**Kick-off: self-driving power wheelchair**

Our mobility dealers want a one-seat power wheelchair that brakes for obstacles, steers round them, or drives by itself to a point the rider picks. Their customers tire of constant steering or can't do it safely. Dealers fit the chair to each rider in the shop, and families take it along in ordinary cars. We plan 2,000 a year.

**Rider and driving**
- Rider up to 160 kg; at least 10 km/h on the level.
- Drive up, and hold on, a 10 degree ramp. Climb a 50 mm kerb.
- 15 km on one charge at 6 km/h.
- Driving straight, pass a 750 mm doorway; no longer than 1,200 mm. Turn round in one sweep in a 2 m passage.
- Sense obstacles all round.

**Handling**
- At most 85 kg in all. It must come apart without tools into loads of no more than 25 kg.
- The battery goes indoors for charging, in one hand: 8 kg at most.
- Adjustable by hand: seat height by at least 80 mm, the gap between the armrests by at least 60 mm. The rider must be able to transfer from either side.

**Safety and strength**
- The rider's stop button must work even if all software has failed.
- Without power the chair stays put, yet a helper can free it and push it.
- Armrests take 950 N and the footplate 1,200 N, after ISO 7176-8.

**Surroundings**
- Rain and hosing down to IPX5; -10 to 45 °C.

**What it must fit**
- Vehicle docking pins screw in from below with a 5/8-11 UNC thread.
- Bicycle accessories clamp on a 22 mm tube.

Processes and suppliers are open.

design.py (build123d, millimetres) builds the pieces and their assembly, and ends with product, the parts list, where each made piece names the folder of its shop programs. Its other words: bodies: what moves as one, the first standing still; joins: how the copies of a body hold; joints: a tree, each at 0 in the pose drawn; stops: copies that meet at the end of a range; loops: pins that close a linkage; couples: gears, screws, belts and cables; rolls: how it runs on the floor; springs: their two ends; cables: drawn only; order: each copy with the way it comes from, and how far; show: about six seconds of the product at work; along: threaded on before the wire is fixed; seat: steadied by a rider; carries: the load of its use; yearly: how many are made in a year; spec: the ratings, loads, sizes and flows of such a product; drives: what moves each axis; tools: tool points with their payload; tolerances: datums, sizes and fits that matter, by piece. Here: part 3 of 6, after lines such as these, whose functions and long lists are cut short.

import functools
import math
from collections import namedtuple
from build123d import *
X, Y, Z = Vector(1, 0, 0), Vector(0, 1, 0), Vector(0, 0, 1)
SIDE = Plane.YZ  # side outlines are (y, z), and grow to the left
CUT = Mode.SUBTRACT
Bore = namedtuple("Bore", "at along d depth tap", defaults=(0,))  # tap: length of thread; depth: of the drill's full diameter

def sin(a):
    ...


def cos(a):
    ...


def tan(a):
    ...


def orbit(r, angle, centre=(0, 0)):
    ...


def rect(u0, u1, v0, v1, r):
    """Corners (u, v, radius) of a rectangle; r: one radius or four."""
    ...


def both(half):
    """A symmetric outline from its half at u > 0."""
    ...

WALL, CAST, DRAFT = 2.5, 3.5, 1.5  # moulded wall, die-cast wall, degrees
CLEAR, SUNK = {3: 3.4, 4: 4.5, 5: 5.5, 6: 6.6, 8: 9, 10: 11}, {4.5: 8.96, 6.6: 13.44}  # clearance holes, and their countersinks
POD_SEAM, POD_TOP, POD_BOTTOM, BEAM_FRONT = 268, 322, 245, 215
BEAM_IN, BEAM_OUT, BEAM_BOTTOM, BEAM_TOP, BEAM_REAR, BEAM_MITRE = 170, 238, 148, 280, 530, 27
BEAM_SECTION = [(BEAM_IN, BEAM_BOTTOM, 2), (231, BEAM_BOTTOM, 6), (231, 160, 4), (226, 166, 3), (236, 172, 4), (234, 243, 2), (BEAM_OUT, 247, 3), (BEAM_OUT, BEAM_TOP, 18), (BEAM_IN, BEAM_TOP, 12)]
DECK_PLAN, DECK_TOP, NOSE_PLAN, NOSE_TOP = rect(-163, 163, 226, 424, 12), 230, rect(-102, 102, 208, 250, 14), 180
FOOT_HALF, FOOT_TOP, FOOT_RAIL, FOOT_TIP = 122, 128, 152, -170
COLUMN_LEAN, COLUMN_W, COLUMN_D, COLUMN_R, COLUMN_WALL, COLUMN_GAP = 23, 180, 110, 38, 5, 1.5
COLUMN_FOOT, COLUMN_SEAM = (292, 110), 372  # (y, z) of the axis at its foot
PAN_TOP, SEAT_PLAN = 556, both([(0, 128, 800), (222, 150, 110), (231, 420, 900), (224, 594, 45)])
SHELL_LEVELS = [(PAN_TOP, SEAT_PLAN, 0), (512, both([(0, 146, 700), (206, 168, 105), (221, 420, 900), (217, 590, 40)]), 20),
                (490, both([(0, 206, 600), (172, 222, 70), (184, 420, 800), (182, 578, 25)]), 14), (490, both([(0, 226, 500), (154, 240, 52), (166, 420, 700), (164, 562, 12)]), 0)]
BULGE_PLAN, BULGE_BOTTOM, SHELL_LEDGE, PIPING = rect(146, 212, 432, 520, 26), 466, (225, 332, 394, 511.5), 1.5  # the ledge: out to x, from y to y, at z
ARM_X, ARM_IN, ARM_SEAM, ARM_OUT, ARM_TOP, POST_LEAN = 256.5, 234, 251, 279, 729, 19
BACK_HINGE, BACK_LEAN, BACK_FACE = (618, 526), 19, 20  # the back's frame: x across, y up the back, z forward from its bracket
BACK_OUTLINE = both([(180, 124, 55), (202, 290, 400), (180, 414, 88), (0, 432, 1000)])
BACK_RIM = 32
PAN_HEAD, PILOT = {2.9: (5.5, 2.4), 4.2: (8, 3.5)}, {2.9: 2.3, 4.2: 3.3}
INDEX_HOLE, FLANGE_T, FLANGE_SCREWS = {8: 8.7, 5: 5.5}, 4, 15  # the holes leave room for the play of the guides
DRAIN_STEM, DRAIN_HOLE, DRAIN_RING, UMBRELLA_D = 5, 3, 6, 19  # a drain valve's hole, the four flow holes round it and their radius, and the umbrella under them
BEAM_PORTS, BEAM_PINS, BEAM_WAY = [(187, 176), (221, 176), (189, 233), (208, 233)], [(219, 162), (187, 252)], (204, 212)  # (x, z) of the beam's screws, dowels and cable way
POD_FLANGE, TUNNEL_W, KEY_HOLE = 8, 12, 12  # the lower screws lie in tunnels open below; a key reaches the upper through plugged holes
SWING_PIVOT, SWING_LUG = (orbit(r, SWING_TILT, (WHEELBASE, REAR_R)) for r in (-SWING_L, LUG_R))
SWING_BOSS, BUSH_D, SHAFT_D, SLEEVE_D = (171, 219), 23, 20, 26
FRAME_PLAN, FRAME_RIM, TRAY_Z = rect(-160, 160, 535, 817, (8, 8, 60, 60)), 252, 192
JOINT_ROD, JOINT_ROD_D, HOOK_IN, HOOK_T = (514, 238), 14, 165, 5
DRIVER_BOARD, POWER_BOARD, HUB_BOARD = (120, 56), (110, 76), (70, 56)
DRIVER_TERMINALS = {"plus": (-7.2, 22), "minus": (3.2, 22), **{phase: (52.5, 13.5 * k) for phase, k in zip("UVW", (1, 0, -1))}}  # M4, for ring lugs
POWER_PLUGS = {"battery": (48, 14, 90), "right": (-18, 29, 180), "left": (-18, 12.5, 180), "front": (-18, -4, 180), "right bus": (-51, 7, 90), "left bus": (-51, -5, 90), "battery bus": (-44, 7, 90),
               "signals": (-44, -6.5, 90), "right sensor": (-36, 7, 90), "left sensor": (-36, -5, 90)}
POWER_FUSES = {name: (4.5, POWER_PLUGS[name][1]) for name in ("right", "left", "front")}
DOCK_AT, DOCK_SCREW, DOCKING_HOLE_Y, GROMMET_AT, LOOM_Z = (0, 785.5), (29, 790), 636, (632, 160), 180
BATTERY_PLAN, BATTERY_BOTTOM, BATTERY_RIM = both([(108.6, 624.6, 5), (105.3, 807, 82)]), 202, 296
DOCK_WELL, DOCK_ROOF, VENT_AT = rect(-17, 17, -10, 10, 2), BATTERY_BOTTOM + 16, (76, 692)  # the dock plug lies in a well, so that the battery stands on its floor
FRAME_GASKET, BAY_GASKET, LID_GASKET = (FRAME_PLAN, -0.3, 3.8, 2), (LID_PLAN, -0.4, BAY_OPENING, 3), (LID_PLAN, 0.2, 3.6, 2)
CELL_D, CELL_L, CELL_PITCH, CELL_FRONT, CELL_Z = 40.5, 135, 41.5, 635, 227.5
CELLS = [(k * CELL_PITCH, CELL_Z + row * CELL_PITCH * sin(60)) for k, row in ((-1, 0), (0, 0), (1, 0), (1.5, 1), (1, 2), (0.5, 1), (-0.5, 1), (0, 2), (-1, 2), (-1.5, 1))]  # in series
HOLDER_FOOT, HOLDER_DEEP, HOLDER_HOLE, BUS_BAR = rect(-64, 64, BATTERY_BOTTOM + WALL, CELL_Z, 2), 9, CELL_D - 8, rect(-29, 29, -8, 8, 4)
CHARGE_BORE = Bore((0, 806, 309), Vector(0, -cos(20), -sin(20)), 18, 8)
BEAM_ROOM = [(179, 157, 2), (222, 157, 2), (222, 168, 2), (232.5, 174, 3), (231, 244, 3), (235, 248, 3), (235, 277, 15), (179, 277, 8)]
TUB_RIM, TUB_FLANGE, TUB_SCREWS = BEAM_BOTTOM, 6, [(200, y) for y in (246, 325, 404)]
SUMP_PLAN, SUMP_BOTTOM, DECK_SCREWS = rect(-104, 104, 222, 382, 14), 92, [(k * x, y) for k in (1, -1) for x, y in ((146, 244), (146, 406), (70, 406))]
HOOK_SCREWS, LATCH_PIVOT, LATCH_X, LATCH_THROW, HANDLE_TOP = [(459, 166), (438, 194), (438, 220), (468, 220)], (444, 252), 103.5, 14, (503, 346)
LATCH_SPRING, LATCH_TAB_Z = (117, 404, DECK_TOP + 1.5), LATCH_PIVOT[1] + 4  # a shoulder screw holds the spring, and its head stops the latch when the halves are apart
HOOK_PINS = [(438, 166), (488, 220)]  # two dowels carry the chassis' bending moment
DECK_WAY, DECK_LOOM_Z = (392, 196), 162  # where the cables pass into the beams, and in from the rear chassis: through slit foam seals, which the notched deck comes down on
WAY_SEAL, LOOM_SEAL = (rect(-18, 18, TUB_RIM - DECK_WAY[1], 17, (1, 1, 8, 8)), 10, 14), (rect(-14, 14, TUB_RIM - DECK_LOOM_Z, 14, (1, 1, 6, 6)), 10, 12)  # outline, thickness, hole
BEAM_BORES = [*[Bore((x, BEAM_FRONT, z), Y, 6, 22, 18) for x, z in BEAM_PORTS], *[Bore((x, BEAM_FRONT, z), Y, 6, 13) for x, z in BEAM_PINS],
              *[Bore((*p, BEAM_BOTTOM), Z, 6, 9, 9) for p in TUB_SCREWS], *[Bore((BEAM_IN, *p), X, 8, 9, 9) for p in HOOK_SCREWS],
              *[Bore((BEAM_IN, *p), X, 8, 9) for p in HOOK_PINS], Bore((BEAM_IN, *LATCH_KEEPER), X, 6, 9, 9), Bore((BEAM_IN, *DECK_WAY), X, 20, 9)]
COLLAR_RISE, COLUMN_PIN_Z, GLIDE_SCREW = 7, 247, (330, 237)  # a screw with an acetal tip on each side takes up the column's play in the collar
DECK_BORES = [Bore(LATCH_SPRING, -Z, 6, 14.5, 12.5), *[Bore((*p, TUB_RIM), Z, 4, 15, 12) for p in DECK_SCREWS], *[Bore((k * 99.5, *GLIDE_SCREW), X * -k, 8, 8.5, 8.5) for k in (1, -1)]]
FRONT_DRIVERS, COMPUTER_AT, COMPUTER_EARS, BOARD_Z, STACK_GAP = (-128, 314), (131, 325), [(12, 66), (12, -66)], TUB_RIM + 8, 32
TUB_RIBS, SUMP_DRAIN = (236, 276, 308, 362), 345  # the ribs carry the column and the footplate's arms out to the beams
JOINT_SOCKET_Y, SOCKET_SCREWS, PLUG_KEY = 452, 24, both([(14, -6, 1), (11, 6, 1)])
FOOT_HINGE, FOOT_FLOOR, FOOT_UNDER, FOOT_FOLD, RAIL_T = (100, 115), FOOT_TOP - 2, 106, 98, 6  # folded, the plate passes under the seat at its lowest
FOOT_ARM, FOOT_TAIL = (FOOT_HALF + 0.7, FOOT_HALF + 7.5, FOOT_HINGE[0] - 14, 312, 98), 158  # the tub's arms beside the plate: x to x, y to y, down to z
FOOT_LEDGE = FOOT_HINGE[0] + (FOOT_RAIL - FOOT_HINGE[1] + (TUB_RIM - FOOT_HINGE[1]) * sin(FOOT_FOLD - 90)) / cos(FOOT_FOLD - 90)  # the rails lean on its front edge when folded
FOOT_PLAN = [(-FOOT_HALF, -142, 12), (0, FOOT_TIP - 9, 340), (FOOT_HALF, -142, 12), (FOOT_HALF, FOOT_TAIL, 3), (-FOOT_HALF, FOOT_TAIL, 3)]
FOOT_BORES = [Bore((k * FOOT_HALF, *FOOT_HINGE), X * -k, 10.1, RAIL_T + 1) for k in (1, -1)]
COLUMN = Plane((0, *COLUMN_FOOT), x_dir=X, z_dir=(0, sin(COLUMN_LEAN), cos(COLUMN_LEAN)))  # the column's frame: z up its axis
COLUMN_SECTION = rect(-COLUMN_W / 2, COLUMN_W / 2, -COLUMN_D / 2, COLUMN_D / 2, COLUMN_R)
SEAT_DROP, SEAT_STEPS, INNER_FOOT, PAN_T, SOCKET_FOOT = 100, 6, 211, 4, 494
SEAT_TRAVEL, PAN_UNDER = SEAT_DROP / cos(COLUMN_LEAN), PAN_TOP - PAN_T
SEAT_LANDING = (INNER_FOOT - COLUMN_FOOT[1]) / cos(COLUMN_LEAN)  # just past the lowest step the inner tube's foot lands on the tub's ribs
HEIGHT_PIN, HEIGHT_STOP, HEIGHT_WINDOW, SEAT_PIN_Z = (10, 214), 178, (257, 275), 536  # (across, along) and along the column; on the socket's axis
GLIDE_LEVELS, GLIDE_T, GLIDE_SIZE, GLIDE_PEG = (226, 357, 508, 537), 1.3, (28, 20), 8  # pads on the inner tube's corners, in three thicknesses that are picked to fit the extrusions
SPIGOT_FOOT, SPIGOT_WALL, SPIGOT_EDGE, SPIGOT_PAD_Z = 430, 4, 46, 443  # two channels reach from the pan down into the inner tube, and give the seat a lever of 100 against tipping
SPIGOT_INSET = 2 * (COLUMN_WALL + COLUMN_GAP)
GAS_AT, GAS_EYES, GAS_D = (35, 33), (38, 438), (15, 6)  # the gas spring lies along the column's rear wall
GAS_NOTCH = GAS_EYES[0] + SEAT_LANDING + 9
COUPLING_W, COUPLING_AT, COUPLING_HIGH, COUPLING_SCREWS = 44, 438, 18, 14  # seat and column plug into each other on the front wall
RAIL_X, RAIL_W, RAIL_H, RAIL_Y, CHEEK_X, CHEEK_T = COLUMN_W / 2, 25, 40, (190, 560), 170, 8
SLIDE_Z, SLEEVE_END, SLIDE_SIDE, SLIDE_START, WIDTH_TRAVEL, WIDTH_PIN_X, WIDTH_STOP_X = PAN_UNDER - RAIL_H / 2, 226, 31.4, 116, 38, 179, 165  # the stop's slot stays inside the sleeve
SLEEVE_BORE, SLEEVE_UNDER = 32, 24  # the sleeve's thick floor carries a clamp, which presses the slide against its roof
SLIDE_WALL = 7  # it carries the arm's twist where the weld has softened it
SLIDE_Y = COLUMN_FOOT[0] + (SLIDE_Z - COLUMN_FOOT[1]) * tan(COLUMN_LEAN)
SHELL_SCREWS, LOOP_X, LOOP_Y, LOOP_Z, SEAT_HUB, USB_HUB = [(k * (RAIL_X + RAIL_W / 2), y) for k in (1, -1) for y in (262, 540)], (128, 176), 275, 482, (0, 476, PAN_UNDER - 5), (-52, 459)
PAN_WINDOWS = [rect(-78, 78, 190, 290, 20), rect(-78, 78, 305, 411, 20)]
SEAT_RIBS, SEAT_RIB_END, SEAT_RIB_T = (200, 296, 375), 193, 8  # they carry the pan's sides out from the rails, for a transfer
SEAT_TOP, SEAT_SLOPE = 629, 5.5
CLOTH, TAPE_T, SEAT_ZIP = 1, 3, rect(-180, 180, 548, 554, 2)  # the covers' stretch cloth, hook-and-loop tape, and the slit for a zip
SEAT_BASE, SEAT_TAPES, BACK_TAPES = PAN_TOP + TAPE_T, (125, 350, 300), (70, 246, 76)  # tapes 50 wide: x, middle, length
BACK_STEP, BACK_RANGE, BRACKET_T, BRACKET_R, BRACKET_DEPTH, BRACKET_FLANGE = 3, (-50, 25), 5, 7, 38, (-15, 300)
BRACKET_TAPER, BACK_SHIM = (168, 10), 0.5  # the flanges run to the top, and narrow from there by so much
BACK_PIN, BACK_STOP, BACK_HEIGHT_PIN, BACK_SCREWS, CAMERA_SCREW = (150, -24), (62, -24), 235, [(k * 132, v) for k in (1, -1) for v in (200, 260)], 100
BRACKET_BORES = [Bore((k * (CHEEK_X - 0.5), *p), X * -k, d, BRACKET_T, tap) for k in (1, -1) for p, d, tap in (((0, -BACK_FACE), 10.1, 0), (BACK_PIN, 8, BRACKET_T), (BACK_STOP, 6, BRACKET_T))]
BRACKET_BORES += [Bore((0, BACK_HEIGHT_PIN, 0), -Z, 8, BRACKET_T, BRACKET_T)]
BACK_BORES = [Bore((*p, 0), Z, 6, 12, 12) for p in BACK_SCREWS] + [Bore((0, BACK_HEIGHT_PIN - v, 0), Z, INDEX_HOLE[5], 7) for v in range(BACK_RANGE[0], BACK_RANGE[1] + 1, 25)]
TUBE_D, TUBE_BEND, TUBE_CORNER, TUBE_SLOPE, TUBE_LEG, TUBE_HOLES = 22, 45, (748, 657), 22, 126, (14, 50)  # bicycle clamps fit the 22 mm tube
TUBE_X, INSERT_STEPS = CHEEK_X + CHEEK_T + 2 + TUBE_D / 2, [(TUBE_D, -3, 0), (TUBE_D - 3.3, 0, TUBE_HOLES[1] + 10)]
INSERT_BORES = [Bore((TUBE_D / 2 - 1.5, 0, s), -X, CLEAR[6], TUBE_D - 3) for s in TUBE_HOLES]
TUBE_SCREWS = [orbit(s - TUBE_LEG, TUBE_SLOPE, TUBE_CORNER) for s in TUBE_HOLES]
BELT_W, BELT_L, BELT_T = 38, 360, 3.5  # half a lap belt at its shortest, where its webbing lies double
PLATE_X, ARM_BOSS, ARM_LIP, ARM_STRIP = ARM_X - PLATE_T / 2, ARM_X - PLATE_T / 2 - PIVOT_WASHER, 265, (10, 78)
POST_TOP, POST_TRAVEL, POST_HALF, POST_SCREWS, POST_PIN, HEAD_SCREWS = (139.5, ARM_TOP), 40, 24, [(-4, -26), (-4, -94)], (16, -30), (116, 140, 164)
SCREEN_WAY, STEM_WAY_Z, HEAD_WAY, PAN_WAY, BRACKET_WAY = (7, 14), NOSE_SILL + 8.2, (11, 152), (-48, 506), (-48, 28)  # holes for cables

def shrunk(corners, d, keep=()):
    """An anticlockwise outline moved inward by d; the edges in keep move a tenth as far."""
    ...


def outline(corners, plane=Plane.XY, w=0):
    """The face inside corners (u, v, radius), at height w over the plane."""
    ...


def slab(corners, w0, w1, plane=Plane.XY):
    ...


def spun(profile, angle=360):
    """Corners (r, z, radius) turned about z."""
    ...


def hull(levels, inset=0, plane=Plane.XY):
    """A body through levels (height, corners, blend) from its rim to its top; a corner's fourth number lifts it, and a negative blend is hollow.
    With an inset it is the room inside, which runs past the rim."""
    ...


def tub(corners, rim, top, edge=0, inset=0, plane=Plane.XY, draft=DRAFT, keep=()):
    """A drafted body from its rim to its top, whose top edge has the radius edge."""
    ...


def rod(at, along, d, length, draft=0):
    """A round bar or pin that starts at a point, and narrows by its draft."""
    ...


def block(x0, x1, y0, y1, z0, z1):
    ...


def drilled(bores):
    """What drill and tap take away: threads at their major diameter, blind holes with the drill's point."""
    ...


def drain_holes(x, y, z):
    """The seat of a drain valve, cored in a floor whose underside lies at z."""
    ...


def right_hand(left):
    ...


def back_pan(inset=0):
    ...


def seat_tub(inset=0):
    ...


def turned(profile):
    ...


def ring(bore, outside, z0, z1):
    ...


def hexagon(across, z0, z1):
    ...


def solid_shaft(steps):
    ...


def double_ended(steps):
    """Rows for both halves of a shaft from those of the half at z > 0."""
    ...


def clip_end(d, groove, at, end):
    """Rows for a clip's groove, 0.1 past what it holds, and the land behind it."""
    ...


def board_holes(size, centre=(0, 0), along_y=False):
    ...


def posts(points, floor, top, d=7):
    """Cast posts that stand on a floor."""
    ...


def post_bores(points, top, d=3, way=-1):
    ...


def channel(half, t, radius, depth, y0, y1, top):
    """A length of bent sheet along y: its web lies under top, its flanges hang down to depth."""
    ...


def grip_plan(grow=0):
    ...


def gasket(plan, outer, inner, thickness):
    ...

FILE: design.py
def make_frame_gasket():
    return gasket(*FRAME_GASKET)


def make_bay_gasket():
    return gasket(*BAY_GASKET)


def make_lid_gasket():
    return gasket(*LID_GASKET)


def battery_key():
    """The charge gauge and its key, on top of the hump."""
    with BuildPart() as piece:
        add([slab(grip_plan(), 346, 356.5), tub(grip_plan(2), 356.5, 364, 3, draft=12)])
    return piece.part


def charge_socket():
    """Three poles behind a rubber flap; it looks along -z."""
    return turned([(0, 0), (CHARGE_BORE.d / 2 - 0.05, 0, 0.8), (CHARGE_BORE.d / 2 - 0.05, 12), (0, 12)])


def make_cell_holder():
    """A cradle with a cup for the end of each cell."""
    with BuildPart() as piece:
        add([tub(HOLDER_FOOT, 0, 2, draft=1), *(rod((*p, 0), Z, CELL_D + 4.2, HOLDER_DEEP, 1) for p in CELLS)])
        with BuildSketch():
            Polygon(*(CELLS[n] for n in (0, 2, 3, 4, 8, 9)), align=None)
        extrude(amount=2, dir=Z)
        add([rod((*p, 2), Z, CELL_D + 0.1, HOLDER_DEEP, -0.6) for p in CELLS] + [rod((*p, -1), Z, HOLDER_HOLE, 4, -1) for p in CELLS], mode=CUT)
        add([rod(((a[0] + b[0]) / 2, (a[1] + b[1]) / 2, 2), Z, 12, HOLDER_DEEP, -0.6) for a in CELLS for b in CELLS if a < b and math.dist(a, b) < CELL_PITCH + 1], mode=CUT)  # where two cups touch
    return piece.part


def cell():
    """The terminals stand out through the holders."""
    r = CELL_D / 2
    return turned([(0, 0), (r - 4.1, 0), (r - 4.1, 2.1), (r, 2.1), (r, CELL_L - 2.1), (r - 4.1, CELL_L - 2.1), (r - 4.1, CELL_L), (0, CELL_L)])


def make_bus_bar():
    with BuildPart() as piece:
        with BuildSketch():
            add(outline(BUS_BAR))
        extrude(amount=1)
    return piece.part


def dock_socket():
    """It stands up into the battery's well."""
    z, top, (x, y) = TRAY_Z + CAST, DOCK_ROOF - 1.5, (DOCK_SCREW[0], DOCK_SCREW[1] - DOCK_AT[1])
    with BuildPart() as piece:
        add([slab(rect(-x - 5, x + 5, -9, y + 9, 4), z, z + 2), slab(rect(-16, 16, -9, 9, 2), z - 18, top)])
        add([block(-12.4, 12.4, -4.4, 4.4, top - 14, top + 1), tub(rect(-14.9, 14.9, -6.9, 6.9, 0), top + 1, top - 3, draft=34), *[rod((k * x, y, z - 1), Z, CLEAR[4], 4) for k in (1, -1)]], mode=CUT)
    return piece.part


def battery_manager():
    """Management board, fuse and dock plug in one potted block."""
    z = DOCK_ROOF + WALL
    with BuildPart() as piece:
        add([block(-30, 30, -9, 11, z, z + 58), slab(rect(-14, 14, -6, 6, 2), DOCK_ROOF - 0.5, z), tub(rect(-12, 12, -4, 4, 1), DOCK_ROOF, BATTERY_BOTTOM + 1.5, 1.5, draft=0.1)])
    return piece.part


def board(size, plugs=(), holes=(), d=0):
    with BuildPart() as piece:
        with BuildSketch():
            Rectangle(*size)
            with Locations(*board_holes(size)):
                Circle(1.6, mode=CUT)
            for x, y, turn, columns in plugs:  # the pegs of Mega-Fit headers
                with Locations(*(turned_about((x, y), turn, k * (2.32 + 2.85 * columns), -2.33) for k in (1, -1))):
                    Circle(1.5, mode=CUT)
            for hole in holes:  # under terminals and fuse holders
                with Locations(hole):
                    Circle(d / 2, mode=CUT)
        extrude(amount=1.6)
    return piece.part


def make_driver_board():
    return board(DRIVER_BOARD, holes=DRIVER_TERMINALS.values(), d=4.3)


def make_power_board():
    return board(POWER_BOARD, [(*POWER_PLUGS[name], 2) for name in ("right", "left")], POWER_FUSES.values(), 2.4)


def make_hub_board():
    return board(HUB_BOARD)


# Front chassis


def up_column(z):
    """How far along the column's axis a height lies."""
    return (z - COLUMN_FOOT[1]) / cos(COLUMN_LEAN)


def column_y(z):
    return COLUMN_FOOT[0] + (z - COLUMN_FOOT[1]) * tan(COLUMN_LEAN)


def beam_section():
    """In (x, z), with ports for four screws and two dowels."""
    with BuildSketch() as section:
        add(outline(BEAM_SECTION))
        add(outline(BEAM_ROOM), mode=CUT)
        for x, z in BEAM_PORTS + BEAM_PINS:
            web = rect(x - 6, x + 6, BEAM_BOTTOM + 4, z + 6, (0, 0, 4, 4)) if z < 170 else rect(177, x + 6, z - 5.5, z + 5.5, (0, 4, 4, 0)) if x < 200 else rect(x - 6, 236, z - 5.5, z + 5.5, (4, 0, 0, 4))
            add(outline(web) & outline(BEAM_SECTION))
            with Locations((x, z)):
                Circle(2.5, mode=CUT)
    return section.sketch.faces()[0]


def beam_end():
    """The plane of the beam's slanted rear end, looking to the rear."""
    return Plane((0, BEAM_REAR, BEAM_TOP), x_dir=-X, z_dir=(0, cos(BEAM_MITRE), -sin(BEAM_MITRE)))


def beam_blank():
    """Built as it is extruded: its section in XY, and z forward from the rear tip."""
    with BuildPart() as piece:
        extrude(beam_section(), amount=BEAM_REAR - BEAM_FRONT, dir=Z)
        split(bisect_by=Plane((0, BEAM_TOP, 0), z_dir=(0, sin(BEAM_MITRE), cos(BEAM_MITRE))), keep=Keep.TOP)
    return piece.part


def beam_bores():
    return [b._replace(at=(b.at[0], b.at[2], BEAM_REAR - b.at[1]), along=Vector(b.along.X, b.along.Z, -b.along.Y)) for b in BEAM_BORES]


def make_left_beam():
    with BuildPart() as piece:
        add(beam_blank())
        add(drilled(beam_bores()), mode=CUT)
    return piece.part


def make_right_beam():
    return right_hand(make_left_beam())


def cap_outline():
    return [(x, (z - BEAM_TOP) / cos(BEAM_MITRE), r) for x, z, r in shrunk(BEAM_SECTION, 0.6)]


def make_beam_cap():
    with BuildPart() as piece:
        with BuildSketch():
            add(outline(cap_outline()))
        extrude(amount=2, dir=Z)
    return piece.part


def hook_bores():
    return [Bore((*p, HOOK_T), -Z, 8, HOOK_T) for p in HOOK_PINS]


def make_hook_plate():
    """It drops over the swing shaft's sleeve, and takes the joint rod in a slot as the halves swing together."""
    (y, z), r, (v, w) = SWING_PIVOT, SLEEVE_D / 2 + 0.15, JOINT_ROD
    lead = math.degrees(math.atan2(y - v, w - z))
    with BuildPart() as piece:
        with BuildSketch():
            add(outline([(428, 156, 6), (470, 156, 20), (y - r - 14, z - 10, 4), (y + r + 13, z - 10, 4), (y + r + 13, z + 27, 22), (540, 160, 30), (529, 226, 20), (529, 266, 6), (428, 266, 6)]))
            add(outline([(y - r - 2, z - 11, 0), (y + r + 2, z - 11, 0), (y + r, z - 3, 0), (y + r, z + r, r - 0.3), (y - r, z + r, r - 0.3), (y - r, z - 3, 0)]), mode=CUT)
            half = JOINT_ROD_D / 2 + 0.15
            add(Pos(v, w) * Rot(0, 0, lead) * outline([(-half, -half, half - 0.3), (2, -half, 0), (30, -half - 5, 0), (30, half + 1, 0), (2, half, 0), (-half, half, half - 0.3)]), mode=CUT)
            add(outline(rect(LATCH_PIVOT[0] - 5.15, LATCH_PIVOT[0] + 5.15, LATCH_PIVOT[1] - 5.15, 280, (5, 5, 0, 0))), mode=CUT)
            with Locations(*HOOK_SCREWS):
                Circle(CLEAR[8] / 2, mode=CUT)
        extrude(amount=HOOK_T, dir=Z)
        add(drilled(hook_bores()), mode=CUT)
    return piece.part


def handle_foot():
    """Where the handle's leg stands on the latch plate, and how far it leans."""
    lean = math.degrees(math.atan2(HANDLE_TOP[0] - LATCH_PIVOT[0], HANDLE_TOP[1] - LATCH_PIVOT[1]))
    return orbit(16, 90 - lean, LATCH_PIVOT), lean


def make_latch_plate():
    """A hook behind the joint rod, its face square to the pivot so that load doesn't open it; ahead of the pivot a tail for the spring's tab, and a nose that stops on the deck."""
    (y, z), (v, w), r, ((a, b), lean) = LATCH_PIVOT, JOINT_ROD, JOINT_ROD_D / 2 + 0.05, handle_foot()
    nose = y - 54
    stop = z - (z - DECK_TOP - 54 * sin(LATCH_THROW)) / cos(LATCH_THROW)
    with BuildPart() as piece:
        with BuildSketch():
            add(outline([(nose, stop, 0), (nose + 5, stop + 2, 0), (nose + 6, LATCH_TAB_Z - 2, 2), (nose + 28, LATCH_TAB_Z - 2, 3), (y - 12, z - 11, 8), (y + 14, z - 11, 8),
                         (v - 12, w + r, 3), (v + r + 2.1, w + r, 2), (v + r - 0.55, w - 6, 1), (v + r + 8, w + 2, 3), (v + r + 7, w + 19, 8), (*orbit(22, -lean, (a, b)), 4), (*orbit(-11, -lean, (a, b)), 2), (nose, z + 13, 4)]))
            with Locations(LATCH_PIVOT):
                Circle(5.1, mode=CUT)
        extrude(amount=5, dir=Z)
    return piece.part


def bent(points, radius, d, wall=0):
    """Rod or tube along a line with rounded bends."""
    with BuildPart() as piece:
        with BuildLine() as path:
            FilletPolyline(*points, radius=radius)
        with BuildSketch(Plane(points[0], z_dir=Vector(points[1]) - Vector(points[0]))):
            Circle(d / 2)
            if wall:
                Circle(d / 2 - wall, mode=CUT)
        sweep(path=path.wire())
    return piece.part


def hoop(half, foot, top):
    return [(half, *foot), (half, *top), (-half, *top), (-half, *foot)]


def make_latch_handle():
    return bent(hoop(LATCH_X, handle_foot()[0], HANDLE_TOP), 36, 18, 1.5)


def make_latch_rod():
    with BuildPart() as piece:
        Cylinder(5, 2 * BEAM_IN - 1)
    return piece.part


def make_latch_tab():
    """It stands out from the left plate's tail, with a slot round the spring's screw."""
    x, y, _ = LATCH_SPRING
    with BuildPart() as piece:
        with BuildSketch():
            add(outline(rect(LATCH_X + 2.5, x + 11, y - 12, y + 12, (0, 6, 6, 0))))
            with Locations((x, y)):
                SlotOverall(12, 8.6, rotation=90, mode=CUT)
        extrude(amount=5, dir=Z)
    return piece.part


def make_latch_spring():
    return ring(10.6, 13, 0, LATCH_TAB_Z - LATCH_SPRING[2])


def tub_posts():
    return board_holes(DRIVER_BOARD, FRONT_DRIVERS, True)


def computer_screws():
    return [(COMPUTER_AT[0] + x, COMPUTER_AT[1] + y) for x, y in COMPUTER_EARS]


def tub_bores():
    through = computer_screws() + [(k * SOCKET_SCREWS, JOINT_SOCKET_Y) for k in (1, -1)]
    return [*post_bores(tub_posts(), BOARD_Z), *[Bore((*p, TUB_RIM), -Z, 4, TUB_FLANGE, TUB_FLANGE) for p in through], *[Bore((k * (FOOT_ARM[1] - 0.3), *FOOT_HINGE), X * -k, 10.1, 8) for k in (1, -1)],
            *[Bore((k * SOCKET_SCREWS, COLUMN_FOOT[0], SUMP_BOTTOM + 9), -Z, 4, 9, 9) for k in (1, -1)]]


def sump(inset=0):
    return tub(SUMP_PLAN, TUB_RIM - 1 + 0.5 * bool(inset), SUMP_BOTTOM, 8, inset)


@functools.cache
def centre_tub_casting():
    """A flange that lies under both beams, two arms for the footplate, and a sump whose stepped ribs take the column's foot."""
    (y, z), floor, reach = COLUMN_FOOT, SUMP_BOTTOM + CAST / 2, COLUMN_D / 2 / cos(COLUMN_LEAN)
    x0, x1, y0, y1, low = FOOT_ARM
    arm = tub(rect(x0, x1, y0, y1, 3), TUB_RIM, low, draft=0.6)
    ledge = [(x0 - 10, 206, 6), (x0 - 10, FOOT_LEDGE, 1), (x1 - 2, FOOT_LEDGE, 0), (x1 - 2, 224, 0)]
    with BuildPart() as piece:
        add([tub(both([*ledge, (220, 224, 10), (220, 426, 10), (40, 426, 8), (40, 468, 8)]), TUB_RIM, TUB_RIM - TUB_FLANGE), sump()])
        add(sump(CAST), mode=CUT)
        ribs = [tub(rect(-102, 102, y + k * 16 - 2.2, y + k * 16 + 2.2, 0), floor, z) for k in (1, -1)]
        for k in (1, -1):
            ribs += [tub(rect(k * 44 - 2.2, k * 44 + 2.2, a, b, 0), floor, top, draft=1) for a, b, top in ((220, y - reach + 16, z), (y + reach - 16, 384, z))]
            ribs += [tub(rect(k * 44 - 2, k * 44 + 2, a, b, 0), z - 1, z + 5, draft=1) for a, b in ((220, y - reach - 0.2), (y + reach + 2.3, 384))]
            ribs += [tub(rect(*sorted((k * 90.2, k * 104)), y + j * 16 - 1.8, y + j * 16 + 1.8, 0), z - 1, z + 6, draft=1) for j in (1, -1)]
        add([rib & sump(CAST * 0.4) for rib in ribs])
        for k in (1, -1):
            add(arm if k > 0 else arm.mirror(Plane.YZ))
            for v in TUB_RIBS:
                plan = rect(*sorted((k * 101.2, k * 192)), v - 2.2, v + 2.2, 0)
                add(hull([(TUB_RIM - 2, plan, 0), (TUB_RIM - 35, [(a, b, r, 26 * (abs(a) > 150)) for a, b, r in shrunk(plan, 0.6)], 0)]))
        add(drain_holes(0, SUMP_DRAIN, SUMP_BOTTOM), mode=CUT)
        add(posts(tub_posts(), TUB_RIM - 1, BOARD_Z) + posts([(k * SOCKET_SCREWS, y) for k in (1, -1)], floor, SUMP_BOTTOM + 9, 10))
        add([rod((k * x, v, TUB_RIM - 7), Z, CLEAR[6], 8, -1.5) for x, v in TUB_SCREWS for k in (1, -1)] + [rod((*p, TUB_RIM - 7), Z, CLEAR[4], 8, -1.5) for p in DECK_SCREWS], mode=CUT)
    return piece.part


def make_centre_tub():
    with BuildPart() as piece:
        add(centre_tub_casting())
        add(drilled(tub_bores()), mode=CUT)
    return piece.part


@functools.cache
def deck_form(inset=0):
    crown = [(x, y + 5 * (y < 300), r) for x, y, r in shrunk(DECK_PLAN, 2)]
    flat = [(x, y + 22 * (y < 300), r) for x, y, r in shrunk(crown, 7)]
    return hull([(TUB_RIM, DECK_PLAN, 0), (DECK_TOP, crown, 28), (DECK_TOP, flat, 0)], inset).fuse(tub(NOSE_PLAN, TUB_RIM, NOSE_TOP, 10, inset))


def collar_bore():
    """The column's way through the deck. Its front half is drafted from below and its rear half from above, so that the die needs no slide."""
    y, w = column_y(DECK_TOP + 2), up_column(DECK_TOP)
    front, rear = (tub(shrunk(COLUMN_SECTION, -1.1), w + k * 50, w - k * 40, 0, 0, COLUMN, 0.6) for k in (-1, 1))
    return front & block(-99, 99, y - 99, y, DECK_TOP - 6, DECK_TOP + COLLAR_RISE + 1), rear & block(-99, 99, y, y + 99, DECK_TOP - 6, DECK_TOP + COLLAR_RISE + 1)


def column_pin_bore():
    return Bore((COLUMN_W / 2 + 9.5, column_y(COLUMN_PIN_Z), COLUMN_PIN_Z), -X, 12, 8, 8)


def deck_notches():
    (y, z), rear = DECK_WAY, DECK_PLAN[2][1]
    return [*(tub(rect(*sorted((k * 152, k * 170)), y - 11, y + 11, 0), TUB_RIM - 1, z + 9, draft=1) for k in (1, -1)), tub(rect(-12.5, 12.5, rear - 8, rear + 4, 0), TUB_RIM - 1, DECK_LOOM_Z + 11, draft=2)]


@functools.cache
def centre_deck_casting():
    y, reach, pin = column_y(DECK_TOP), COLUMN_D / 2 / cos(COLUMN_LEAN), column_pin_bore().at
    with BuildPart() as piece:
        add(deck_form())
        add([deck_form(CAST), *deck_notches()], mode=CUT)
        add(tub(rect(-95.5, 95.5, y - reach - 5, y + reach + 7.5, 44), DECK_TOP - 1, DECK_TOP + COLLAR_RISE, 2))
        add(tub(rect(pin[0] - 8, pin[0], pin[1] - 12, pin[1] + 12, 1.5), DECK_TOP - 1, COLUMN_PIN_Z + 11, draft=0.6))
        add([tub(rect(*sorted((k * 91.7, k * (pin[0] - 0.2))), GLIDE_SCREW[0] - 8, GLIDE_SCREW[0] + 11, 1.5), DECK_TOP - 1, GLIDE_SCREW[1] + 8, draft=0.6) for k in (1, -1)])
        add([rod(LATCH_SPRING, -Z, 15, 2.5, -3), rod((*LATCH_SPRING[:2], DECK_TOP - 2), -Z, 12, 15.5, 1.5)])
        add([rod((*p, TUB_RIM), Z, 8.2, DECK_TOP - TUB_RIM, -0.55) & deck_form(CAST * 0.6) for p in DECK_SCREWS])
        add([*collar_bore(), rod(Vector(LATCH_SPRING) + Z, -Z, 4.8, 14, 2.5)], mode=CUT)
    return piece.part


def foam_seal(corners, thickness, hole):
    with BuildPart() as piece:
        with BuildSketch():
            add(outline(corners))
            Circle(hole / 2, mode=CUT)
        extrude(amount=thickness, dir=Z)
    return piece.part


def make_way_seal():
    return foam_seal(*WAY_SEAL)


def make_loom_seal():
    return foam_seal(*LOOM_SEAL)


def glide_screw():
    """The origin is its acetal tip."""
    with BuildPart() as piece:
        add(spun([(0, 0), (2.8, 0), (2.8, 1.5), (4, 1.5), (4, 10), (0, 10)]))
        add(hexagon(4, 6, 10), mode=CUT)
    return piece.part


def drain_valve():
    """A rubber umbrella valve, whose rim lies lightly on the floor; z = 0 is the underside of that floor."""
    r, stem = UMBRELLA_D / 2, DRAIN_STEM / 2 + 0.05
    return turned([(0, -2), (5, -2, 8), (r, -0.5), (r, 0), (r - 1, 0), (5, -1.2), (3.6, -1.2), (3.6, 0), (stem, 0), (stem, CAST), (3.2, CAST + 0.2), (2, CAST + 2.2), (1, CAST + 2.2), (1, -0.7), (0, -0.7)])


def make_centre_deck():
    with BuildPart() as piece:
        add(centre_deck_casting())
        add(drilled(DECK_BORES + [column_pin_bore()]), mode=CUT)
    return piece.part


@functools.cache
def footplate_casting():
    """A ribbed tray whose rails run on past the hinge, and bear under the ledges of the tub's arms."""
    seam, inside, stop, y, end = FOOT_FLOOR - 2, FOOT_HALF - RAIL_T - 0.5, TUB_RIM - TUB_FLANGE, FOOT_HINGE[0], FOOT_TAIL + 2
    rail = slab([(-80, seam, 0), (y - 70, seam - 1, 0), (y - 30, FOOT_UNDER - 2, 9), (end - 0.5, FOOT_UNDER - 2, 2), (end, seam, 0), (end - 0.5, stop, 2), (y + 30, stop, 1), (y + 24, FOOT_RAIL, 2),
                 (-36, FOOT_RAIL, 20)], inside - 1, FOOT_HALF + 1, SIDE)
    rail &= slab([(inside, seam, 0), (inside + 0.6, seam - 28, 0), (FOOT_HALF - 0.4, seam - 28, 0), (FOOT_HALF + 0.2, seam, 0), (FOOT_HALF - 0.4, seam + 30, 0), (inside + 0.6, seam + 30, 0)], -200, 100, Plane.XZ)
    with BuildPart() as piece:
        add([tub(FOOT_PLAN, seam, FOOT_FLOOR, 1.5), tub(FOOT_PLAN, seam, FOOT_UNDER)])
        add(tub(shrunk(FOOT_PLAN, 3.4), FOOT_UNDER - 1, FOOT_FLOOR - CAST), mode=CUT)
        add([tub(rect(x - 1.8, x + 1.8, -158, y - 15, 0), seam, FOOT_UNDER + 2) for x in (-40, 40)] + [tub(rect(-120, 120, v - 1.8, v + 1.8, 0), seam, FOOT_UNDER + 4) for v in (-70, 10, y - 15)])
        add([rail, rail.mirror(Plane.YZ)])
    return piece.part


def make_footplate():
    with BuildPart() as piece:
        add(footplate_casting())
        add(drilled(FOOT_BORES), mode=CUT)
    return piece.part


def make_foot_mat():
    with BuildPart() as piece:
        with BuildSketch():
            add(outline(shrunk(FOOT_PLAN, RAIL_T + 1)))
        extrude(amount=FOOT_TOP - FOOT_FLOOR)
    return piece.part


def hinge_rod_steps(half):
    return double_ended([(10, 0, half + 0.1), *clip_end(10, 8, half, half + 4)])


def make_footplate_rod():
    return solid_shaft(hinge_rod_steps(FOOT_ARM[1]))


def computer():
    """The perception computer in its finned case, with the chassis' sensor inputs."""
    with BuildPart() as piece:
        add([slab(rect(-24, 24, -72, 72, 5), 0, 3), slab(rect(-25, 25, -59, 59, 4), 0, 52)])
        with GridLocations(7, 0, 7, 1):
            add(block(-2, 2, -60, 60, 36, 53), mode=CUT)
        add([rod((*p, -1), Z, CLEAR[4], 5) for p in COMPUTER_EARS], mode=CUT)
    return piece.part


def loom_socket():
    with BuildPart() as piece:
        add([slab(rect(-30, 30, -9, 9, 4), 0, 3), slab(rect(-17, 17, -9, 9, 3), 0, 20)])
        add([slab(PLUG_KEY, 11, 21), *[rod((k * SOCKET_SCREWS, 0, -1), Z, CLEAR[4], 5) for k in (1, -1)]], mode=CUT)
    return piece.part


def loom_plug():
    with BuildPart() as piece:
        add([slab(shrunk(PLUG_KEY, -0.02), 11.5, 20), tub(rect(-17, 17, -9, 9, 3), 20, 40, 4, draft=6)])
    return piece.part


def board_spacer():
    with BuildPart() as piece:
        add([hexagon(5.5, 0, STACK_GAP - 1.6), rod((0, 0, -6), Z, 3, 6)])
        add(rod((0, 0, STACK_GAP - 9.6), Z, 3, 8), mode=CUT)
    return piece.part


def blanking_plug():
    """z = 0 is the face of its wall."""
    r = KEY_HOLE / 2
    return turned([(0, 1.5), (r + 1.5, 1.5, 1), (r + 1.5, 0), (r, 0), (r, -CAST - 0.3), (r + 0.6, -CAST - 0.5), (r - 0.5, -CAST - 2), (r - 2, -CAST - 2), (r - 2, 0), (0, 0)])


def grommet(hole, wall):
    """z = 0 is the middle of its wall."""
    r, h = hole / 2, wall / 2
    return turned([(r - 2.5, -h - 2), (r, -h - 2), (r + 1, -h), (r, -h), (r, h), (r + 2.5, h), (r + 2.5, h + 2, 1), (r - 2.5, h + 2)])


# Column and seat frame. The three tubes of the column are built in its frame.


def column_section(inner=False):
    outside = shrunk(COLUMN_SECTION, (COLUMN_WALL + COLUMN_GAP) * inner)
    with BuildSketch() as section:
        add(outline(outside))
        add(outline(shrunk(outside, COLUMN_WALL)), mode=CUT)
    return section.sketch.faces()[0]


def column_tube(z0, z1, section):
    """Both ends are sawn level."""
    with BuildPart() as piece:
        extrude(Pos(0, 0, up_column(z0) - 40) * section, amount=up_column(z1) - up_column(z0) + 80, dir=Z)
        for z, keep in ((z0, Keep.TOP), (z1, Keep.BOTTOM)):
            split(bisect_by=Plane((0, 0, up_column(z)), z_dir=(0, -sin(COLUMN_LEAN), cos(COLUMN_LEAN))), keep=keep)
    return piece.part


def slot(a, b, d, w0, w1, plane=Plane.XY):
    """A slot with round ends, from centre a to centre b."""
    middle, turn = ((p + q) / 2 for p, q in zip(a, b)), math.degrees(math.atan2(b[1] - a[1], b[0] - a[0]))
    with BuildSketch(mode=Mode.PRIVATE) as shape:
        SlotCenterToCenter(math.dist(a, b), d, rotation=turn)
    return Solid.extrude(plane.location * Pos(*middle, w0) * shape.sketch.faces()[0], plane.z_dir * (w1 - w0))


def gas_bore(w, inset):
    return Bore((GAS_AT[0], COLUMN_D / 2 - inset, w), -Y, CLEAR[6], COLUMN_WALL)


def coupling_bores(k, inset):
    """k = 1 for the seat's half, -1 for the column's."""
    return [Bore((x, inset - COLUMN_D / 2, COUPLING_AT + k * COUPLING_HIGH / 2), Y, CLEAR[4], COLUMN_WALL) for x in (COUPLING_SCREWS, -COUPLING_SCREWS)]


def countersinks(bores):
    """For ISO 10642 screws, in the clearance holes among these."""
    return [rod(b.at, b.along, SUNK[b.d], SUNK[b.d] / 2 - 1, 45) for b in bores if b.d in SUNK]


def glide_places(levels=GLIDE_LEVELS, inset=COLUMN_WALL + COLUMN_GAP):
    """In the column's frame, on the corners of the inner tube or the spigots; z looks outward."""
    r, out = COLUMN_R - inset, []
    for z in levels:
        for a in (45, 135, 225, 315):
            u, v = orbit(r, a, (math.copysign(COLUMN_W / 2 - COLUMN_R, cos(a)), math.copysign(COLUMN_D / 2 - COLUMN_R, sin(a))))
            out.append(Plane((u, v, up_column(z) + v * tan(COLUMN_LEAN)), x_dir=(-sin(a), cos(a), 0), z_dir=(cos(a), sin(a), 0)))
    return out


def spigot_pad_places():
    return glide_places([SPIGOT_PAD_Z], SPIGOT_INSET)


def pad(inset):
    """A shell on a peg, with a lead-in at each end."""
    r, (wide, long) = COLUMN_R - inset, GLIDE_SIZE
    section = [(r, -long / 2), (r + GLIDE_T - 0.5, -long / 2), (r + GLIDE_T, 2 - long / 2), (r + GLIDE_T, long / 2 - 2), (r + GLIDE_T - 0.5, long / 2), (r, long / 2)]
    with BuildPart() as piece:
        add(Pos(0, 0, -r) * Rot(90, 0, 0) * spun(section) & block(-wide / 2, wide / 2, -long, long, -r / 2, r))
        add(spun([(0, 0.5), (GLIDE_PEG / 2 + 0.04, 0.5), (GLIDE_PEG / 2 + 0.04, -2.8), (GLIDE_PEG / 2 - 0.5, -3.6), (0, -3.6)]))
        add(rod((0, 0, -4), Z, GLIDE_PEG - 3.2, 3.8, 2), mode=CUT)
    return piece.part


def make_glide_pad():
    return pad(COLUMN_WALL + COLUMN_GAP)


def make_spigot_pad():
    return pad(SPIGOT_INSET)


def gas_end(w, wall):
    """An end fitting that reaches out to a wall, with its tapped hole."""
    boss = rod((GAS_AT[0], wall, w), -Y, 14, wall - GAS_AT[1] + 7)
    return boss.cut(rod((GAS_AT[0], wall, w), -Y, 6, 10))


def gas_tube():
    low, high = GAS_EYES
    with BuildPart() as piece:
        add([rod((*GAS_AT, high - 8), -Z, GAS_D[0], high - low - SEAT_TRAVEL - 40), rod((*GAS_AT, high - 9), Z, 8, 5), gas_end(high, COLUMN_D / 2 - 2 * COLUMN_WALL - COLUMN_GAP)])
        add(rod((*GAS_AT, low + SEAT_TRAVEL), Z, GAS_D[1] + 0.1, 2 * SEAT_TRAVEL), mode=CUT)
    return piece.part


def gas_rod():
    low = GAS_EYES[0]
    with BuildPart() as piece:
        add([rod((*GAS_AT, low + 4), Z, GAS_D[1], SEAT_TRAVEL + 80), gas_end(low, COLUMN_D / 2 - COLUMN_WALL)])
    return piece.part


def coupling(k):
    """Half of a floating drawer connector, in the column's frame: k = 1 the seat's socket, k = -1 the column's plug."""
    half, wall, face = COUPLING_W / 2, COLUMN_WALL - COLUMN_D / 2 + (COLUMN_WALL + COLUMN_GAP) * (k < 0), 25 - COLUMN_D / 2
    blade = rect(-8, 8, face - 10.5, face - 3, (1, 1, 3, 3))
    with BuildPart() as piece:
        add(block(-half, half, wall, face, *sorted((COUPLING_AT + k * 0.3, COUPLING_AT + k * COUPLING_HIGH))))
        if k > 0:
            add(hull([(COUPLING_AT, shrunk(blade, -1.6), 0), (COUPLING_AT + 2, shrunk(blade, -0.2), 0), (COUPLING_AT + 12, shrunk(blade, -0.2), 0)]), mode=CUT)
        else:
            add(hull([(COUPLING_AT - 1, blade, 0), (COUPLING_AT + 8, blade, 0), (COUPLING_AT + 11, shrunk(blade, 1), 0)]))
        add([rod((b.at[0], wall, b.at[2]), Y, 4, 9) for b in coupling_bores(k, 0)], mode=CUT)
    return piece.part


def outer_column_bores():
    half = COLUMN_W / 2
    lock = [Bore((-half, *HEIGHT_PIN), X, 12, COLUMN_WALL), *(Bore((-half, HEIGHT_PIN[0], HEIGHT_PIN[1] + k * FLANGE_SCREWS), X, 4, COLUMN_WALL, COLUMN_WALL) for k in (1, -1))]
    return lock + [Bore((half, 0, HEIGHT_STOP), -X, 8, COLUMN_WALL, COLUMN_WALL), Bore((half, 0, up_column(COLUMN_PIN_Z)), -X, INDEX_HOLE[8], COLUMN_WALL), gas_bore(GAS_EYES[0], 0)]

def make_outer_column():
    with BuildPart() as piece:
        add(column_tube(COLUMN_FOOT[1], COLUMN_SEAM, column_section()))
        add([slot(*((HEIGHT_PIN[0], w) for w in HEIGHT_WINDOW), 12, -COLUMN_W, 0, SIDE), *drilled(outer_column_bores()), *countersinks(outer_column_bores())], mode=CUT)
    return piece.part


def seat_pin_bore(inset, d, tap=0):
    return Bore((0, COLUMN_D / 2 - inset, up_column(SEAT_PIN_Z)), -Y, d, COLUMN_WALL, tap)


def inner_column_bores():
    inset, (v, w) = COLUMN_WALL + COLUMN_GAP, HEIGHT_PIN
    index = [Bore((inset - COLUMN_W / 2, v, w + SEAT_TRAVEL * k / (SEAT_STEPS - 1)), X, INDEX_HOLE[8], COLUMN_WALL) for k in range(SEAT_STEPS)]
    pegs = [Bore(p.origin, -p.z_dir, GLIDE_PEG, COLUMN_WALL + 0.5) for p in glide_places()]
    return [*index, *pegs, seat_pin_bore(inset, INDEX_HOLE[8]), gas_bore(GAS_EYES[1], inset), *coupling_bores(-1, inset)]


def make_inner_column():
    with BuildPart() as piece:
        add(column_tube(INNER_FOOT, PAN_UNDER, column_section(True)))
        add([slot((0, HEIGHT_STOP + 1), (0, HEIGHT_STOP + SEAT_LANDING + 2), 10, 0, COLUMN_W, SIDE), slot((0, up_column(SLIDE_Z)), (0, 600), 16, -COLUMN_W, COLUMN_W, SIDE)], mode=CUT)
        add(slab(rect(-COUPLING_W / 2 - 2, COUPLING_W / 2 + 2, COUPLING_AT - 2, 600, 0), COLUMN_D / 2 - 20, COLUMN_D, Plane.XZ), mode=CUT)
        add(block(GAS_AT[0] - 8, GAS_AT[0] + 8, COLUMN_D / 2 - 20, COLUMN_D, 0, GAS_NOTCH), mode=CUT)  # for the gas spring's foot
        add(drilled(inner_column_bores()) + countersinks(inner_column_bores()), mode=CUT)
    return piece.part


def socket_bores():
    return [seat_pin_bore(0, 12, COLUMN_WALL), *[Bore((k * COLUMN_W / 2, 0, up_column(SLIDE_Z)), X * -k, 16, COLUMN_WALL) for k in (1, -1)], *coupling_bores(1, 0)]


def make_seat_socket():
    with BuildPart() as piece:
        add(column_tube(SOCKET_FOOT, PAN_UNDER, column_section()))
        add(drilled(socket_bores()) + countersinks(socket_bores()), mode=CUT)
    return piece.part


def spigot_section():
    with BuildSketch() as section:
        add(outline(shrunk(COLUMN_SECTION, SPIGOT_INSET)))
        add([outline(shrunk(COLUMN_SECTION, SPIGOT_INSET + SPIGOT_WALL)), outline(rect(-COLUMN_W, SPIGOT_EDGE, -COLUMN_D, COLUMN_D, 0))], mode=CUT)
    return section.sketch.faces()[0]


def spigot_bores():
    pegs = [Bore(p.origin, -p.z_dir, GLIDE_PEG, SPIGOT_WALL + 0.5) for p in spigot_pad_places() if p.origin.X > 0]
    return [*pegs, Bore((COLUMN_W / 2 - SPIGOT_INSET, 0, up_column(SLIDE_Z)), -X, 20, SPIGOT_WALL)]


def make_left_spigot():
    with BuildPart() as piece:
        add(column_tube(SPIGOT_FOOT, PAN_UNDER, spigot_section()))
        add(drilled(spigot_bores()), mode=CUT)
    return piece.part


def make_right_spigot():
    return right_hand(make_left_spigot())


def box_tube(w, h, wall, z0, z1, r=2):
    with BuildPart() as piece:
        with BuildSketch(Plane.XY.offset(z0)):
            RectangleRounded(w, h, r)
            Rectangle(w - 2 * wall, h - 2 * wall, mode=CUT)
        extrude(amount=z1 - z0)
    return piece.part


def rail_bores():
    """z runs along the rail to the rear, y downward."""
    return [Bore((-RAIL_W / 2, 0, SLIDE_Y), X, 16, RAIL_W), *[Bore((0, RAIL_H / 2, y), -Y, PILOT[4.2], 3) for _, y in SHELL_SCREWS[:2]]]


def make_seat_rail():
    with BuildPart() as piece:
        add(box_tube(RAIL_W, RAIL_H, 3, *RAIL_Y))
        add(drilled(rail_bores()), mode=CUT)
    return piece.part


def make_cross_tube():
    return box_tube(RAIL_W, RAIL_H, 3, -CHEEK_X, CHEEK_X)


def sleeve_bores():
    """z is the distance from the chair's middle, y points up."""
    return [Bore((0, -SLEEVE_UNDER, WIDTH_PIN_X), Y, 12, 8, 8), Bore((RAIL_H / 2, 0, WIDTH_STOP_X), -X, 6, 4, 4)]


def sleeve_section():
    with BuildSketch() as section:
        add(outline(rect(-RAIL_H / 2, RAIL_H / 2, -SLEEVE_UNDER, RAIL_H / 2, 2)))
        add(outline(rect(-SLEEVE_BORE / 2, SLEEVE_BORE / 2, SLIDE_SIDE / 2 - SLEEVE_BORE, SLIDE_SIDE / 2, 1)), mode=CUT)
    return section.sketch.faces()[0]


def make_arm_sleeve():
    with BuildPart() as piece:
        extrude(Pos(0, 0, RAIL_X + RAIL_W) * sleeve_section(), amount=SLEEVE_END - RAIL_X - RAIL_W, dir=Z)
        add(drilled(sleeve_bores()), mode=CUT)
    return piece.part


def slide_bores():
    return [Bore((0, -SLIDE_SIDE / 2, WIDTH_PIN_X - WIDTH_TRAVEL * k / 2), Y, INDEX_HOLE[5], SLIDE_WALL) for k in range(3)]


def make_arm_slide():
    with BuildPart() as piece:
        add(box_tube(SLIDE_SIDE, SLIDE_SIDE, SLIDE_WALL, SLIDE_START, PLATE_X))
        add([slot((0, WIDTH_STOP_X - 1), (0, WIDTH_STOP_X - WIDTH_TRAVEL + 1), 8, 0, RAIL_H, SIDE), *drilled(slide_bores())], mode=CUT)
    return piece.part


def pan_bores():
    return [Bore((*p, PAN_T), -Z, 3, PAN_T, PAN_T) for p in board_holes(HUB_BOARD, SEAT_HUB)]


def make_seat_pan():
    with BuildPart() as piece:
        with BuildSketch():
            add(outline(shrunk(SEAT_PLAN, WALL + 3.2)))
            add([outline(window) for window in PAN_WINDOWS], mode=CUT)
            with Locations(PAN_WAY):
                Circle(7, mode=CUT)
        extrude(amount=PAN_T, dir=Z)
        add(drilled(pan_bores()), mode=CUT)
    return piece.part


def make_seat_rib():
    """Drawn in (x, z) for the left side."""
    root = RAIL_X + RAIL_W
    with BuildPart() as piece:
        with BuildSketch():
            add(outline([(root, PAN_UNDER - RAIL_H + 2, 1), (root + 10, PAN_UNDER - RAIL_H + 2, 10), (SEAT_RIB_END, PAN_UNDER - 8, 3), (SEAT_RIB_END, PAN_UNDER, 1), (root, PAN_UNDER, 1)]))
        extrude(amount=SEAT_RIB_T, dir=Z)
    return piece.part


def make_seat_loop():
    return bent(hoop((LOOP_X[1] - LOOP_X[0]) / 2, (0, PAN_UNDER), (0, LOOP_Z)), 14, 8)


def on_back(v, w, forward=0):
    """(y, z) of a point of the back's frame, with the back set so many degrees forward."""
    return orbit(math.hypot(v, w + BACK_FACE), 90 - BACK_LEAN + forward + math.degrees(math.atan2(w + BACK_FACE, v)), BACK_HINGE)


def cheek_bores():
    plain = [(BACK_HINGE, 10.1), *[(on_back(*BACK_PIN, k * BACK_STEP), INDEX_HOLE[5]) for k in range(3)]]
    return [Bore((*p, CHEEK_T), -Z, d, CHEEK_T) for p, d in plain] + [Bore((*p, CHEEK_T), -Z, 6, CHEEK_T, CHEEK_T) for p in TUBE_SCREWS]


def make_back_cheek():
    (y, z), low = TUBE_SCREWS[1], PAN_UNDER - RAIL_H
    with BuildPart() as piece:
        with BuildSketch():
            add(outline([(RAIL_Y[1], low, 2), (BACK_HINGE[0] + 20, low, 16), (y + 2, z - 30, 30), (y + 16, z + 2, 12), (*on_back(164, -38), 10), (*on_back(164, -1), 5), (*on_back(24, -1), 6), (RAIL_Y[1] + 36, PAN_UNDER, 1), (RAIL_Y[1], PAN_UNDER, 2)]))
            add(slot(on_back(*BACK_STOP, 0.1), on_back(*BACK_STOP, 2 * BACK_STEP - 0.1), 6.2, 0, 1).faces().sort_by(Axis.Z)[0], mode=CUT)
        extrude(amount=CHEEK_T, dir=Z)
        add(drilled(cheek_bores()), mode=CUT)
    return piece.part


def shell_wells(inset=0):
    return [rod((*p, 480), Z, 13 + 2 * inset, PAN_UNDER - RAIL_H - WALL - 480 + inset, 2) for p in SHELL_SCREWS]


def shell_openings():
    """For the column with a finger's way to the seat's lock, the loops, the width locks, the sleeves and the cheeks."""
    y, reach, sill = column_y(SHELL_LEVELS[-1][0]), COLUMN_D / 2 / cos(COLUMN_LEAN), PAN_UNDER - RAIL_H - 0.5
    left = [slot((LOOP_X[0], LOOP_Y), (LOOP_X[1], LOOP_Y), 11, 470, 540), slot((WIDTH_PIN_X, SLIDE_Y - 12), (WIDTH_PIN_X, SLIDE_Y + 20), 30, BULGE_BOTTOM - 2, BULGE_BOTTOM + 8),
            tub(rect(188, 250, SLIDE_Y - 24, SLIDE_Y + 24, 0), PAN_TOP + 2, SLIDE_Z - SLEEVE_UNDER - 0.5, draft=3.5), tub(rect(CHEEK_X - 2, CHEEK_X + CHEEK_T + 2, 575, 610, 0), PAN_TOP + 2, sill)]
    return [slab(both([(87, y - reach - 10, 34), (87, y + reach, 34), (24, y + reach, 3), (24, y + reach + 42, 14)]), 480, 500), *left, *(s.mirror(Plane.YZ) for s in left)]


def shell_ledges():
    """A finger's ledge on each side, to carry the seat by."""
    x, y0, y1, z = SHELL_LEDGE
    return [tub(rect(y0, y1, z - 2.8, z + 2.8, 2), k * (x - 25), k * x, 1.5, plane=SIDE, draft=1) for k in (1, -1)]


@functools.cache
def make_undershell():
    with BuildPart() as piece:
        add([seat_tub(), *shell_ledges()])
        add(seat_tub(WALL), mode=CUT)
        add([well & block(-300, 300, 0, 700, SHELL_LEVELS[-1][0] + 1.5, 600) for well in shell_wells(WALL)])
        add(shell_wells() + [rod((*p, 505), Z, 4.6, 9) for p in SHELL_SCREWS] + shell_openings(), mode=CUT)
    return piece.part


def seat_form(inset=0):
    def sloped(less):
        return [(*corner, (200 - inner[1]) * tan(SEAT_SLOPE)) for corner, inner in zip(shrunk(SEAT_PLAN, less), shrunk(SEAT_PLAN, less + inset))]

    piping = [(SEAT_BASE, shrunk(SEAT_PLAN, -PIPING), 0), (SEAT_BASE + 3.5, shrunk(SEAT_PLAN, 0.2 - PIPING), 1.2), (SEAT_BASE + 5, SEAT_PLAN, 0)]
    return hull([*piping, (SEAT_TOP - 3, sloped(3), 30), (SEAT_TOP + 3, sloped(60), 0)], inset)


def make_seat_cushion():
    with BuildPart() as piece:
        add(seat_form(CLOTH))
        split(bisect_by=Plane.XY.offset(SEAT_BASE + CLOTH), keep=Keep.TOP)
    return piece.part


def make_seat_cover():
    with BuildPart() as piece:
        add(seat_form())
        add(seat_form(CLOTH), mode=CUT)
    return piece.part


def seat_base_outline():
    return shrunk(SEAT_PLAN, CLOTH + 0.08 - PIPING)


def make_seat_cover_base():
    """It is sewn into the cover's piped edge. With its zip open the cover comes off for washing."""
    with BuildPart() as piece:
        with BuildSketch():
            add(outline(seat_base_outline()))
            add(outline(SEAT_ZIP), mode=CUT)
        extrude(amount=CLOTH, dir=Z)
    return piece.part


def zip_fastener():
    with BuildPart() as piece:
        add([slab(shrunk(SEAT_ZIP, -9), -0.6, 0), slab(shrunk(SEAT_ZIP, 0.2), -1.5, CLOTH)])
    return piece.part


def tape(length):
    return block(-25, 25, -length / 2, length / 2, 0, TAPE_T)


# Back


def bracket_outline(half):
    """The bracket seen from the front with its flanges spread to this half width."""
    (v0, v1), (v, less) = BRACKET_FLANGE, BRACKET_TAPER
    return both([(half, v0, 0), (half, v, 0), (half - less, v1, 0)])


def bracket_openings():
    """The slots that the shell slides in, and the holes for the camera's screw and cable."""
    (x, low), (_, high) = BACK_SCREWS[:2]
    a, b = low + BACK_RANGE[0] + 0.1, high + BACK_RANGE[1] - 0.1
    return [slot((k * x, a), (k * x, b), 8.2, -10, 10) for k in (1, -1)] + [rod((0, CAMERA_SCREW, -10), Z, CLEAR[5], 20), rod((*BRACKET_WAY, -10), Z, 10, 20)]


def make_back_bracket():
    (v, less), top = BRACKET_TAPER, BRACKET_FLANGE[1]
    with BuildPart() as piece:
        add(channel(CHEEK_X - 0.5, BRACKET_T, BRACKET_R, BRACKET_DEPTH, *BRACKET_FLANGE, 0))
        add(slab([(v, -BRACKET_DEPTH, 0), (top, -BRACKET_DEPTH - 1, 0), (top, less - BRACKET_DEPTH, 0)], -CHEEK_X, CHEEK_X, SIDE), mode=CUT)
        add(bracket_openings() + drilled(BRACKET_BORES), mode=CUT)
    return piece.part


def make_back_rod():
    return solid_shaft(hinge_rod_steps(CHEEK_X + CHEEK_T))


@functools.cache
def back_shell_casting():
    with BuildPart() as piece:
        add(back_pan())
        add(back_pan(3), mode=CUT)
        ribs = [tub(rect(x - 1.8, x + 1.8, 110, 440, 0), 1, 12) for x, _ in BACK_SCREWS[::2]] + [tub(rect(-210, 210, v - 1.8, v + 1.8, 0), 1, 10) for v in (188, 305)]
        add([rib & back_pan(1.5) for rib in ribs] + posts(BACK_SCREWS, 2, 12, 12) + posts([b.at[:2] for b in BACK_BORES[4:]], 2, 7, 11))
        add([rod((*p, 13), -Z, 4.6, 10, 2) for p in BACK_SCREWS], mode=CUT)
    return piece.part


def make_back_shell():
    with BuildPart() as piece:
        add(back_shell_casting())
        add(drilled(BACK_BORES), mode=CUT)
    return piece.part


def back_form(inset=0):
    return hull([(BACK_RIM, BACK_OUTLINE, 0), (70, shrunk(BACK_OUTLINE, 3), 22), (70, shrunk(BACK_OUTLINE, 45), 14), (58, shrunk(BACK_OUTLINE, 100), 0)], inset)


def back_bulge(inset=0):
    """What of the cushion lies in the shell, with two feet for the tapes."""
    x, v, length = BACK_TAPES
    feet = [tub(rect(k * x - 32, k * x + 32, v - length / 2 - 7, v + length / 2 + 7, 8), 16, 3 + TAPE_T, 0, inset, draft=25) for k in (1, -1)]
    return tub(shrunk(BACK_OUTLINE, 6), BACK_RIM + CLOTH, 14, 8, inset, draft=25).fuse(*feet)


def make_back_cushion():
    with BuildPart() as piece:
        add(back_form(CLOTH))
        split(bisect_by=Plane.XY.offset(BACK_RIM + CLOTH), keep=Keep.TOP)
        add(back_bulge(CLOTH))
    return piece.part


def make_back_cover():
    with BuildPart() as piece:
        add(back_form())
        add(back_form(CLOTH), mode=CUT)
    return piece.part


def make_back_lining():
    """It is sewn into the cover's edge."""
    with BuildPart() as piece:
        add([slab(shrunk(BACK_OUTLINE, CLOTH + 0.17), BACK_RIM, BACK_RIM + CLOTH), back_bulge()])
        add(back_bulge(CLOTH), mode=CUT)
    return piece.part


def tube_path():
    return hoop(TUBE_X, orbit(-TUBE_LEG, TUBE_SLOPE, TUBE_CORNER), TUBE_CORNER)


def tube_bores():
    return [Bore((k * (TUBE_X + TUBE_D / 2), *p), X * -k, CLEAR[6], TUBE_D) for k in (1, -1) for p in TUBE_SCREWS]


def make_accessory_tube():
    with BuildPart() as piece:
        add(bent(tube_path(), TUBE_BEND, TUBE_D, 1.5))
        add(drilled(tube_bores()), mode=CUT)
    return piece.part


def make_tube_insert():
    """It shuts the tube's end, and keeps the screws from crushing it."""
    with BuildPart() as piece:
        add(solid_shaft(INSERT_STEPS))
        add(drilled(INSERT_BORES), mode=CUT)
    return piece.part


def saddle_washer():
    """The tube lies along x."""
    with BuildPart() as piece:
        add(ring(6.4, 16, 0, 5))
        add(rod((-10, 0, TUBE_X - CHEEK_X - CHEEK_T), X, TUBE_D + 0.04, 20), mode=CUT)
    return piece.part


def lap_belt(k):
    """Half of the belt, open and laid forward, with its eyelet at the origin: k = 1 has the buckle, -1 the tongue. z looks outward."""
    end = slab(rect(BELT_L - 5, BELT_L + 55, -23, 23, 8), -4, 8) if k > 0 else slab(rect(BELT_L - 5, BELT_L + 35, -12, 12, 4), 0.5, 3)
    with BuildPart() as piece:
        add([slab(rect(-15, BELT_L, -BELT_W / 2, BELT_W / 2, 4), 0, BELT_T), end])
        add(rod((0, 0, -1), Z, CLEAR[6], BELT_T + 2), mode=CUT)
    return piece.part


def camera():
    """It looks along +z, and is held by one screw from behind."""
    with BuildPart() as piece:
        add([tub(rect(-13, 13, -13, 13, 5), 0, 14, 2), rod((0, 0, 14), Z, 14, 3)])
        add(rod((0, 0, 0), Z, 5, 9), mode=CUT)
    return piece.part


# Arms


def turned_about(centre, angle, u, v):
    return centre[0] + u * cos(angle) - v * sin(angle), centre[1] + u * sin(angle) + v * cos(angle)


def on_post(u, v):
    return turned_about(POST_TOP, POST_LEAN, u, v)
